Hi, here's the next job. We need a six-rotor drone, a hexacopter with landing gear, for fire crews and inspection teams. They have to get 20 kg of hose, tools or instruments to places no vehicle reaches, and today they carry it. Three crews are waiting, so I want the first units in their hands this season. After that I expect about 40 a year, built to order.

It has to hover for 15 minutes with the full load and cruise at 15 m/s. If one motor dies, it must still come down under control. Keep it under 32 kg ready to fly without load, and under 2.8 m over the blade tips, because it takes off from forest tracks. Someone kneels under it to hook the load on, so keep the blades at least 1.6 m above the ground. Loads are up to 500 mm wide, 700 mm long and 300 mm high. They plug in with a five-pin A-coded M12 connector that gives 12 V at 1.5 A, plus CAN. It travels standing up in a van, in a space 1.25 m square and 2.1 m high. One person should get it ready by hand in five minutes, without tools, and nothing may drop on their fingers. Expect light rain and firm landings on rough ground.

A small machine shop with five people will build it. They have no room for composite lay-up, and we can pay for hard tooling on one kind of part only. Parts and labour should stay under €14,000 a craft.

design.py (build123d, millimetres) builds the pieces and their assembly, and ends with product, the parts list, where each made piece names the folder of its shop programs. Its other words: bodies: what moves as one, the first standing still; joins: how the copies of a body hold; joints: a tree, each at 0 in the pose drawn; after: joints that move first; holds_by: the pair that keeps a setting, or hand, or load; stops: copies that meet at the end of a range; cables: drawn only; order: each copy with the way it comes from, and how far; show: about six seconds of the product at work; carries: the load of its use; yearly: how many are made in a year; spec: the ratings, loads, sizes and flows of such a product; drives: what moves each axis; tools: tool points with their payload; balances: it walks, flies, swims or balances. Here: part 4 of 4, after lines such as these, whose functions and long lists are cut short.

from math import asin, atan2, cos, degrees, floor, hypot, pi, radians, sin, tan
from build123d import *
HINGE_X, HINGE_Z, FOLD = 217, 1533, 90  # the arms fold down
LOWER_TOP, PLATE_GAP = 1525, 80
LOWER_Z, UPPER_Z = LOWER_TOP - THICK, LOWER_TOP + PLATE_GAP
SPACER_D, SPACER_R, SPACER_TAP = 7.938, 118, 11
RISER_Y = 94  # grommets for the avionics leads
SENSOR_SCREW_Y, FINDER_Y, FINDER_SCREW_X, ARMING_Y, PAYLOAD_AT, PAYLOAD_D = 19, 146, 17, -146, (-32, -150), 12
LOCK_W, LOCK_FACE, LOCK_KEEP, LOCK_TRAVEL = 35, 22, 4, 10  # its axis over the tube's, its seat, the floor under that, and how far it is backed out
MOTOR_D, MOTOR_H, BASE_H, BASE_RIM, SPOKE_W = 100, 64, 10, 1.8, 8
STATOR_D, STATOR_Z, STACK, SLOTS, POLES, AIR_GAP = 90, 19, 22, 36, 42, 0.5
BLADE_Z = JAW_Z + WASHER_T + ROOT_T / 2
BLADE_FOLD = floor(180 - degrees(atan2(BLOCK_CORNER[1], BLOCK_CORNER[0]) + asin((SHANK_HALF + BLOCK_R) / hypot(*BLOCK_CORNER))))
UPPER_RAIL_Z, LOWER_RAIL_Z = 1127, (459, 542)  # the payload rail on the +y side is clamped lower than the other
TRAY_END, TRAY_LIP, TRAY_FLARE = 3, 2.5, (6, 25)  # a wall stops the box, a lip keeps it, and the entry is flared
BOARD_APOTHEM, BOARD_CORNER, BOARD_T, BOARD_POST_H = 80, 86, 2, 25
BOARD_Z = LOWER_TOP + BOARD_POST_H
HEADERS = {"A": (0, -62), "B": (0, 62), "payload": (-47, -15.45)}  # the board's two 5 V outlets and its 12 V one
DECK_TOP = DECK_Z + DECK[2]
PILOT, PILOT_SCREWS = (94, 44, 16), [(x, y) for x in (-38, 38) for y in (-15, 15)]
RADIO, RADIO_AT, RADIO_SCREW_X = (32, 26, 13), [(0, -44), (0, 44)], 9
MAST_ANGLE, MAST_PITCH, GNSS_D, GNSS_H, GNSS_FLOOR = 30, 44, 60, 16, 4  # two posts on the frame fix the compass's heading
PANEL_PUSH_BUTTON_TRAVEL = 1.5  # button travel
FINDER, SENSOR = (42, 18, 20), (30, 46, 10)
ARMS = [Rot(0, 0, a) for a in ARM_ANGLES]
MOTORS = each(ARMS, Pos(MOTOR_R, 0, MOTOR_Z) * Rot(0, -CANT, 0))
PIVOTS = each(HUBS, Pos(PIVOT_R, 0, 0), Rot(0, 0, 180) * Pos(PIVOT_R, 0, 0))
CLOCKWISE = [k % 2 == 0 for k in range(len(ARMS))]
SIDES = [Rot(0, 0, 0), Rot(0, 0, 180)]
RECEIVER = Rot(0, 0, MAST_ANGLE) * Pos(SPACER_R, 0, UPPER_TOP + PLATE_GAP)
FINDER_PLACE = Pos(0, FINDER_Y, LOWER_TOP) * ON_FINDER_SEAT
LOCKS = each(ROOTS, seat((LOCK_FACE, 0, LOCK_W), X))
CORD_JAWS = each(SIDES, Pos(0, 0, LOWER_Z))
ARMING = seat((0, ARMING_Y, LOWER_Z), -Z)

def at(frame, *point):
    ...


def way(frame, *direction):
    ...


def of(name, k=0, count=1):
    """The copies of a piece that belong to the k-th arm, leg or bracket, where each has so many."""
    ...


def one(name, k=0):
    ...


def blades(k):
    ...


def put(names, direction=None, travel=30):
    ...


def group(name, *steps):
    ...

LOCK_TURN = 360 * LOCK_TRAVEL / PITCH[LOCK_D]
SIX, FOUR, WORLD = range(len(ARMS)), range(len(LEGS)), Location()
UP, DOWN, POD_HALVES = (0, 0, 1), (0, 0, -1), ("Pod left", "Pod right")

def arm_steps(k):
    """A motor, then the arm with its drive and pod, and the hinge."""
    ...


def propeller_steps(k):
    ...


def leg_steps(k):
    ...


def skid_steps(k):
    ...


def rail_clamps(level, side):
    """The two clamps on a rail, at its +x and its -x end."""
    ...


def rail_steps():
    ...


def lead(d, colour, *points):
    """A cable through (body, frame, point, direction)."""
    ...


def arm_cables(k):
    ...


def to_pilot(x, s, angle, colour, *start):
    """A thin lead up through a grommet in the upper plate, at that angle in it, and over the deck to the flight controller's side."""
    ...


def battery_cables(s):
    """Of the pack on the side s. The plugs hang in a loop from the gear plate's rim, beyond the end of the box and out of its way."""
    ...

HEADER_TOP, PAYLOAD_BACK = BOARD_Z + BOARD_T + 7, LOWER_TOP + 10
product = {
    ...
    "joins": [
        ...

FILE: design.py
        *([insert, "Rangefinder seat-1", "press"] for insert in of("Seat insert", 0, 2)),
        *([one("Canopy lug", k), "Canopy-1", "glue"] for k in SIX),
        *([one("Arm socket", k), "Distribution board-1", "solder"] for k in SIX),
        *([holder, one("Strut", k), "clamp"] for k in FOUR for holder in (one("Strut socket", k), one("Skid tee", k), *of("Strut clamp", k, 4))),
        *([one(name, k), one("Skid", k // 2), how] for k in FOUR for name, how in (("Skid tee", "clamp"), ("Skid sleeve", "glue"))),
        *([clamp, one(rail, side), "clamp"] for level, rail in enumerate(("Upper rail", "Lower rail")) for side in (0, 1) for clamp in rail_clamps(level, side)),
        *([plug, rail, "press"] for k, rail in enumerate([*of("Upper rail", 0, 2), *of("Lower rail", 0, 2)]) for plug in of("Rail plug", k, 2)),
        *([insert, "Cord grip-1", "press"] for insert in of("Grip insert", 0, 6)),
        *(["Battery tray-1", rail, "clamp"] for rail in of("Upper rail", 0, 2)),
        *([insert, "Battery box-1", "press"] for insert in (*of("Box insert", 0, 2), *of("Lid insert", 0, 4), *of("Strap insert", 0, 2))),
        *([pad, holder, "glue"] for n, holder in enumerate(("Battery box-1", "Battery lid-1", "Battery box-1")) for pad in of("Battery pad", n, 4)),
        *([pad, "Battery pack-1", "glue"] for pad in of("Battery pad", 6, 2)),
        *([one(f"{kind} socket", k), one(f"{kind} plug", k), "press"] for kind in ("Battery", "Data") for k in (0, 1)),
    ],
    "joints": [
        *({"name": f"fold {k + 1}", "type": "hinge", "on": "frame", "moves": f"arm {k + 1}", "at": at(ARMS[k], HINGE_X, 0, HINGE_Z), "axis": way(ARMS[k], 0, 1, 0), "range": [0, FOLD],
           "after": {f"lock {k + 1}.slide": LOCK_TRAVEL}, "holds_by": [one("Friction washer", 2 * k + 1), one("Hinge bracket", k)]} for k in SIX),
        # A lock screw turns and slides in its collar's lug, and folds with the arm; its thread in the bracket draws it along.
        *({"name": f"lock {k + 1}", "type": "turn-slide", "on": f"arm {k + 1}", "moves": f"lock {k + 1}", "at": at(LOCKS[k], 0, 0, 0), "axis": way(LOCKS[k], *UP),
           "range": [0, LOCK_TRAVEL], "holds_by": [one("Lock screw", k), one("Arm collar", k)]} for k in SIX),
        *({"name": f"rotor {k + 1}", "type": "hinge", "on": f"arm {k + 1}", "moves": f"rotor {k + 1}", "at": at(MOTORS[k], 0, 0, STATOR_Z), "axis": way(MOTORS[k], *UP)} for k in SIX),
        *({"name": f"blade {k + 1}{side}", "type": "hinge", "on": f"rotor {k + 1}", "moves": f"blade {k + 1}{side}", "at": at(PIVOTS[2 * k + n], 0, 0, BLADE_Z), "axis": way(MOTORS[k], *UP),
           "range": [-BLADE_FOLD, BLADE_FOLD], "holds_by": [of("Blade washer", 2 * k + n, 2)[1], blades(k)[n]]} for k in SIX for n, side in enumerate("ab")),
        {"name": "arming", "type": "slide", "on": "frame", "moves": "button", "at": at(ARMING, 0, 0, 0), "axis": UP, "range": [0, PANEL_PUSH_BUTTON_TRAVEL]},
    ],
    "stops": [
        *({"joint": f"fold {k + 1}", "at": end, "between": [one("Arm collar", k), one("Hinge bracket", k)]} for k in SIX for end in (0, FOLD)),
        *({"joint": f"lock {k + 1}.slide", "at": end, "between": [one(name, k), one("Arm collar", k)]} for k in SIX for end, name in ((0, "Lock screw"), (LOCK_TRAVEL, "Lock retainer"))),
        *({"joint": f"blade {k + 1}{side}", "at": end, "between": [blades(k)[n], one("Propeller hub", k)]} for k in SIX for n, side in enumerate("ab") for end in (-BLADE_FOLD, BLADE_FOLD)),
    ],
    # 100 KV gives 0.095 N m an ampere, after 2 A for iron and bearings: 4.1 N m at 45 A, 6.5 N m at 70 A; 3,400 rpm under load on 44.4 V.
    # With full payload a rotor hovers on 80 N at about 2,400 rpm and 3.5 N m; its peak torque gives about 148 N at 3,250 rpm.
    "drives": [{"joint": f"rotor {k + 1}", "by": [one("Stator", k), one("Magnet ring", k)], "rated": 4.1, "peak": 6.5, "speed": 20400, "brake": False} for k in SIX],
    "tools": [{"on": "Lower rail-1", "at": [0, 0, min(LOWER_RAIL_Z)], "payload_kg": 20}],
    "balances": True,
    "carries": [{"on": of("Lower rail", 0, 2), "newtons": 200}],
    # Rails: 44.4 V (50.4 full), 140 A in hover and 420 A peak, from two packs in parallel, either of which bears that peak: each by a QS8 plug, an 8 AWG pair and two bullet plugs
    #   to the distribution board, the plus leads through the current sensor. The packs stay in their box, and are charged as a pair.
    #   5 V A and 5 V B, 1.5 A each, from two fused regulators on the board, each by its own lead to the flight controller; 12 V, 1.5 A, from a third, by a lead to the payload socket
    #   under the body, which also has a CAN lead from the flight controller; a payload's own cable is tied down a strut.
    # Motors: each on its own 80 A speed controller by three phase leads; the controller takes a 12 AWG pair from its XT90 socket, behind a 100 A fuse of its own, and a CAN lead from the flight controller. No brakes or encoders.
    # Signal leads are plugged at the flight controller, and phase leads at the speed controller; these small plugs aren't drawn
    # Sensors: satellite receiver, rangefinder, current sensor and both radios each have one lead to the flight controller, which feeds them 5 V.
    #   Each pack reports its cells' volts and its temperature by a lead from its data plug.
    # Stop: the arming button's lead goes to the flight controller's safety input, which, like the remote motor cut, stops all six controllers; the two battery plugs isolate the craft.
    "cables": [
        *(cable for k in SIX for cable in arm_cables(k)),
        *(cable for s in (1, -1) for cable in battery_cables(s)),
        to_pilot(24, -1, 330, "red", ((*HEADERS["A"], HEADER_TOP), UP)),
        to_pilot(-24, 1, 162, "red", ((*HEADERS["B"], HEADER_TOP), UP)),
        to_pilot(34, -1, 90, "grey", ((0, ARMING_Y, LOWER_Z + 23), UP), ((12, -SPACER_R, LOWER_TOP + 48), (0, 1, 0.3))),
        to_pilot(-24, -1, 210, "grey", ((PAYLOAD_AT[0] + 2, PAYLOAD_AT[1], PAYLOAD_BACK), UP), ((-18, -SPACER_R, LOWER_TOP + 48), (0.3, 1, 0.3))),
        to_pilot(24, 1, 18, "grey", (at(FINDER_PLACE, 12, 0, FINDER[2]), UP), ((14, SPACER_R, LOWER_TOP + 52), (0, -1, 0.3))),
        to_pilot(-32, 1, 90, "grey", ((-14, SENSOR[1] / 2, LOWER_TOP + 5), (0, 1, 0)), ((-14, BOARD_APOTHEM + 2, LOWER_TOP + 5), (0, 1, 0)), ((-14, RISER_Y + 6, BOARD_Z + 8), UP)),
        lead(3, "red", *[("frame", WORLD, *point) for point in (((*HEADERS["payload"], HEADER_TOP), UP), ((-38, -70, UPPER_Z - 16), (0, -1, 0)), ((PAYLOAD_AT[0] - 2, PAYLOAD_AT[1], PAYLOAD_BACK), DOWN))]),
        *(lead(3, "grey", *[("frame", WORLD, (x, y / abs(y) * reach, DECK_TOP + 7), (0, -y, 0)) for reach in (abs(y) - RADIO[1] / 2, PILOT[1] / 2)]) for x, y in RADIO_AT),
        lead(3, "black", ("frame", RECEIVER, (-GNSS_D / 2 - 4, 0, 4.5), (-1, 0, 0)), ("frame", RECEIVER, (-GNSS_D / 2 - 18, 0, -20), DOWN), ("frame", WORLD, (PILOT[0] / 2, 8, DECK_TOP + 8), (-1, 0, 0))),
    ],
    # Screws without a locknut or a locking insert take medium thread lock; all in or beside plastic have a nylon patch instead; neither is drawn
    # Pinch screws are tightened lightly, for the thin tubes: M3 to 0.7 N m, M4 to 1.2.
    "order": [
        put(["Lower plate-1"]),
        group("rangefinder", put(["Rangefinder seat-1"]), put(of("Seat insert", 0, 2), DOWN, 10), put(["Rangefinder-1"], way(FINDER_PLACE, *UP)), put(of("Rangefinder screw", 0, 2), way(FINDER_PLACE, *DOWN))),
        put([*of("Hinge bracket", 0, 6), *of("Spacer", 0, 6), *of("Board post", 0, 6), "Current sensor-1", "Payload socket-1"], UP, 100), put(["@rangefinder"], UP), put(["Payload nut-1"], DOWN),
        put([*of("Lower plate screw", 0, 30), *of("Sensor screw", 0, 10), "Grommet-1"], DOWN),
        put(["Arming switch-1", "Arming button-1"], DOWN), put(["Arming nut-1"], UP),
        group("grip", put(["Cord grip-1"]), put(of("Grip insert", 0, 2), UP, 10), put(of("Grip insert", 1, 2), (1, 0, 0), 10), put(of("Grip insert", 2, 2), (-1, 0, 0), 10)),
        put(["@grip"], DOWN), put(of("Grip screw", 0, 2), UP),
        *(group(f"sockets {k + 1}", put(of("Gear web", k)), put(of("Strut socket", k, 2), way(side, 1, 0, 0), 10), put(of("Web screw", k, 4), way(side, -1, 0, 0), 15)) for k, side in enumerate(SIDES)),
        put(["@sockets 1", "@sockets 2"], DOWN), put(of("Socket screw", 0, 8), UP), put(["Gear plate-1"], DOWN), put(of("Gear plate screw", 0, 8), DOWN),
        # The battery leads are made up on the bench, fed up through the lower plate, and plugged into the board before it is set on its posts.
        group("board", put(["Distribution board-1"]), put([*of("Arm socket", 0, 6), *of("Feed socket", 0, 4)], UP), put(of("Feed plug", 0, 4), DOWN)),
        put(["@board"], UP, 100), put(of("Board screw", 0, 6), UP),
        *(put(names, way(CORD_JAWS[k], 1, 0, 0), 20) for k in (0, 1) for names in (of("Cord grip jaw", k), of("Jaw screw", k, 2))),
        *(step for k in FOUR for step in leg_steps(k)),
        *(step for k in (0, 1) for step in skid_steps(k)),
        *rail_steps(),
        *(step for k in SIX for step in arm_steps(k)),
        *(put(of("Arm plug", k), way(ARMS[k], 1, 0, 0), 20) for k in SIX),
        group("deck", put(["Avionics deck-1"]), put(["Flight controller-1", "Control receiver-1", "Telemetry radio-1"], UP), put(of("Avionics screw", 0, 8), DOWN)),
        group("top", put(["Upper plate-1"]), put(["Grommet-2", "Grommet-3", "Spacer-7", "Spacer-8", *of("Damper", 0, 4)], UP), put(of("Post screw", 0, 2), DOWN)),
        put(["@top"], UP, 60), put(of("Upper plate screw", 0, 30), UP), put(["@deck"], UP, 40), put(["Satellite receiver-1"], UP), put(of("Post screw", 1, 2), UP),
        group("lid", put(["Battery lid-1"]), put(of("Battery pad", 1, 4), DOWN)),
        group("pack", put(["Battery pack-1"]), put(of("Battery pad", 6, 2), (-1, 0, 0), 10)),
        group("battery", put(["Battery box-1"]), put(of("Box insert", 0, 2), DOWN), put([*of("Lid insert", 0, 4), *of("Strap insert", 0, 2)], UP), put([*of("Battery pad", 0, 4), *of("Battery pad", 2, 4)], UP, 220),
              put(["@pack"], UP, 220), put(["Battery pack-2"], UP, 220), put([*of("Battery socket", 0, 2), *of("Data socket", 0, 2)], UP),
              put(["@lid"], UP, 60), put(of("Lid screw", 0, 4), UP), put(["Battery strap-1"], UP), put(of("Strap screw", 0, 2), UP)),
        {"put": ["@battery"], "path": [[0, 0, TRAY_LIP + 0.5], [0, -270, 0]]}, put(of("Thumb screw", 0, 2), DOWN), put([*of("Battery plug", 0, 2), *of("Data plug", 0, 2)], (0, 1, 0), 20),
        *(group(f"lug {k + 1}", put(of("Canopy lug", k)), put(of("Lug insert", k), DOWN, 15)) for k in SIX),
        group("canopy", put(["Canopy-1"]), put([f"@lug {k + 1}" for k in SIX], DOWN, 60)),
        put(["@canopy"], UP, 300), put(of("Canopy screw", 0, 6), DOWN, 20),
        *(step for k in SIX for step in propeller_steps(k)),
    ],
    "show": [
        {"move": {"arming": PANEL_PUSH_BUTTON_TRAVEL}, "seconds": 0.2},
        {"move": {"arming": 0}, "seconds": 0.1},
        *({"move": {f"rotor {k + 1}": -360 * cw if CLOCKWISE[k] else 360 * ccw for k in SIX}, "seconds": seconds, "steady": True} for cw, ccw, seconds in ((1, 1, 1), (3, 3, 1.2), (6, 5, 1.2), (7, 6, 0.9))),
        {"move": {**{f"blade {k + 1}{side}": angle for k in SIX for side, angle in zip("ab", (90, -90))},
                  **{f"lock {k + 1}.{how}": far for k in SIX for how, far in (("turn", LOCK_TURN), ("slide", LOCK_TRAVEL))}}, "seconds": 0.8},
        {"move": {f"fold {k + 1}": FOLD for k in SIX}, "seconds": 1.2},
    ],
    "spec": {"grams": 25000, "volts": 44.4, "watts": 6100, "run_hours": 0.25, "loads": [{"on": "Motor cover-1", "newtons": 150, "way": way(MOTORS[0], *UP), "at": at(MOTORS[0], 0, 0, MOTOR_H)}]},
}
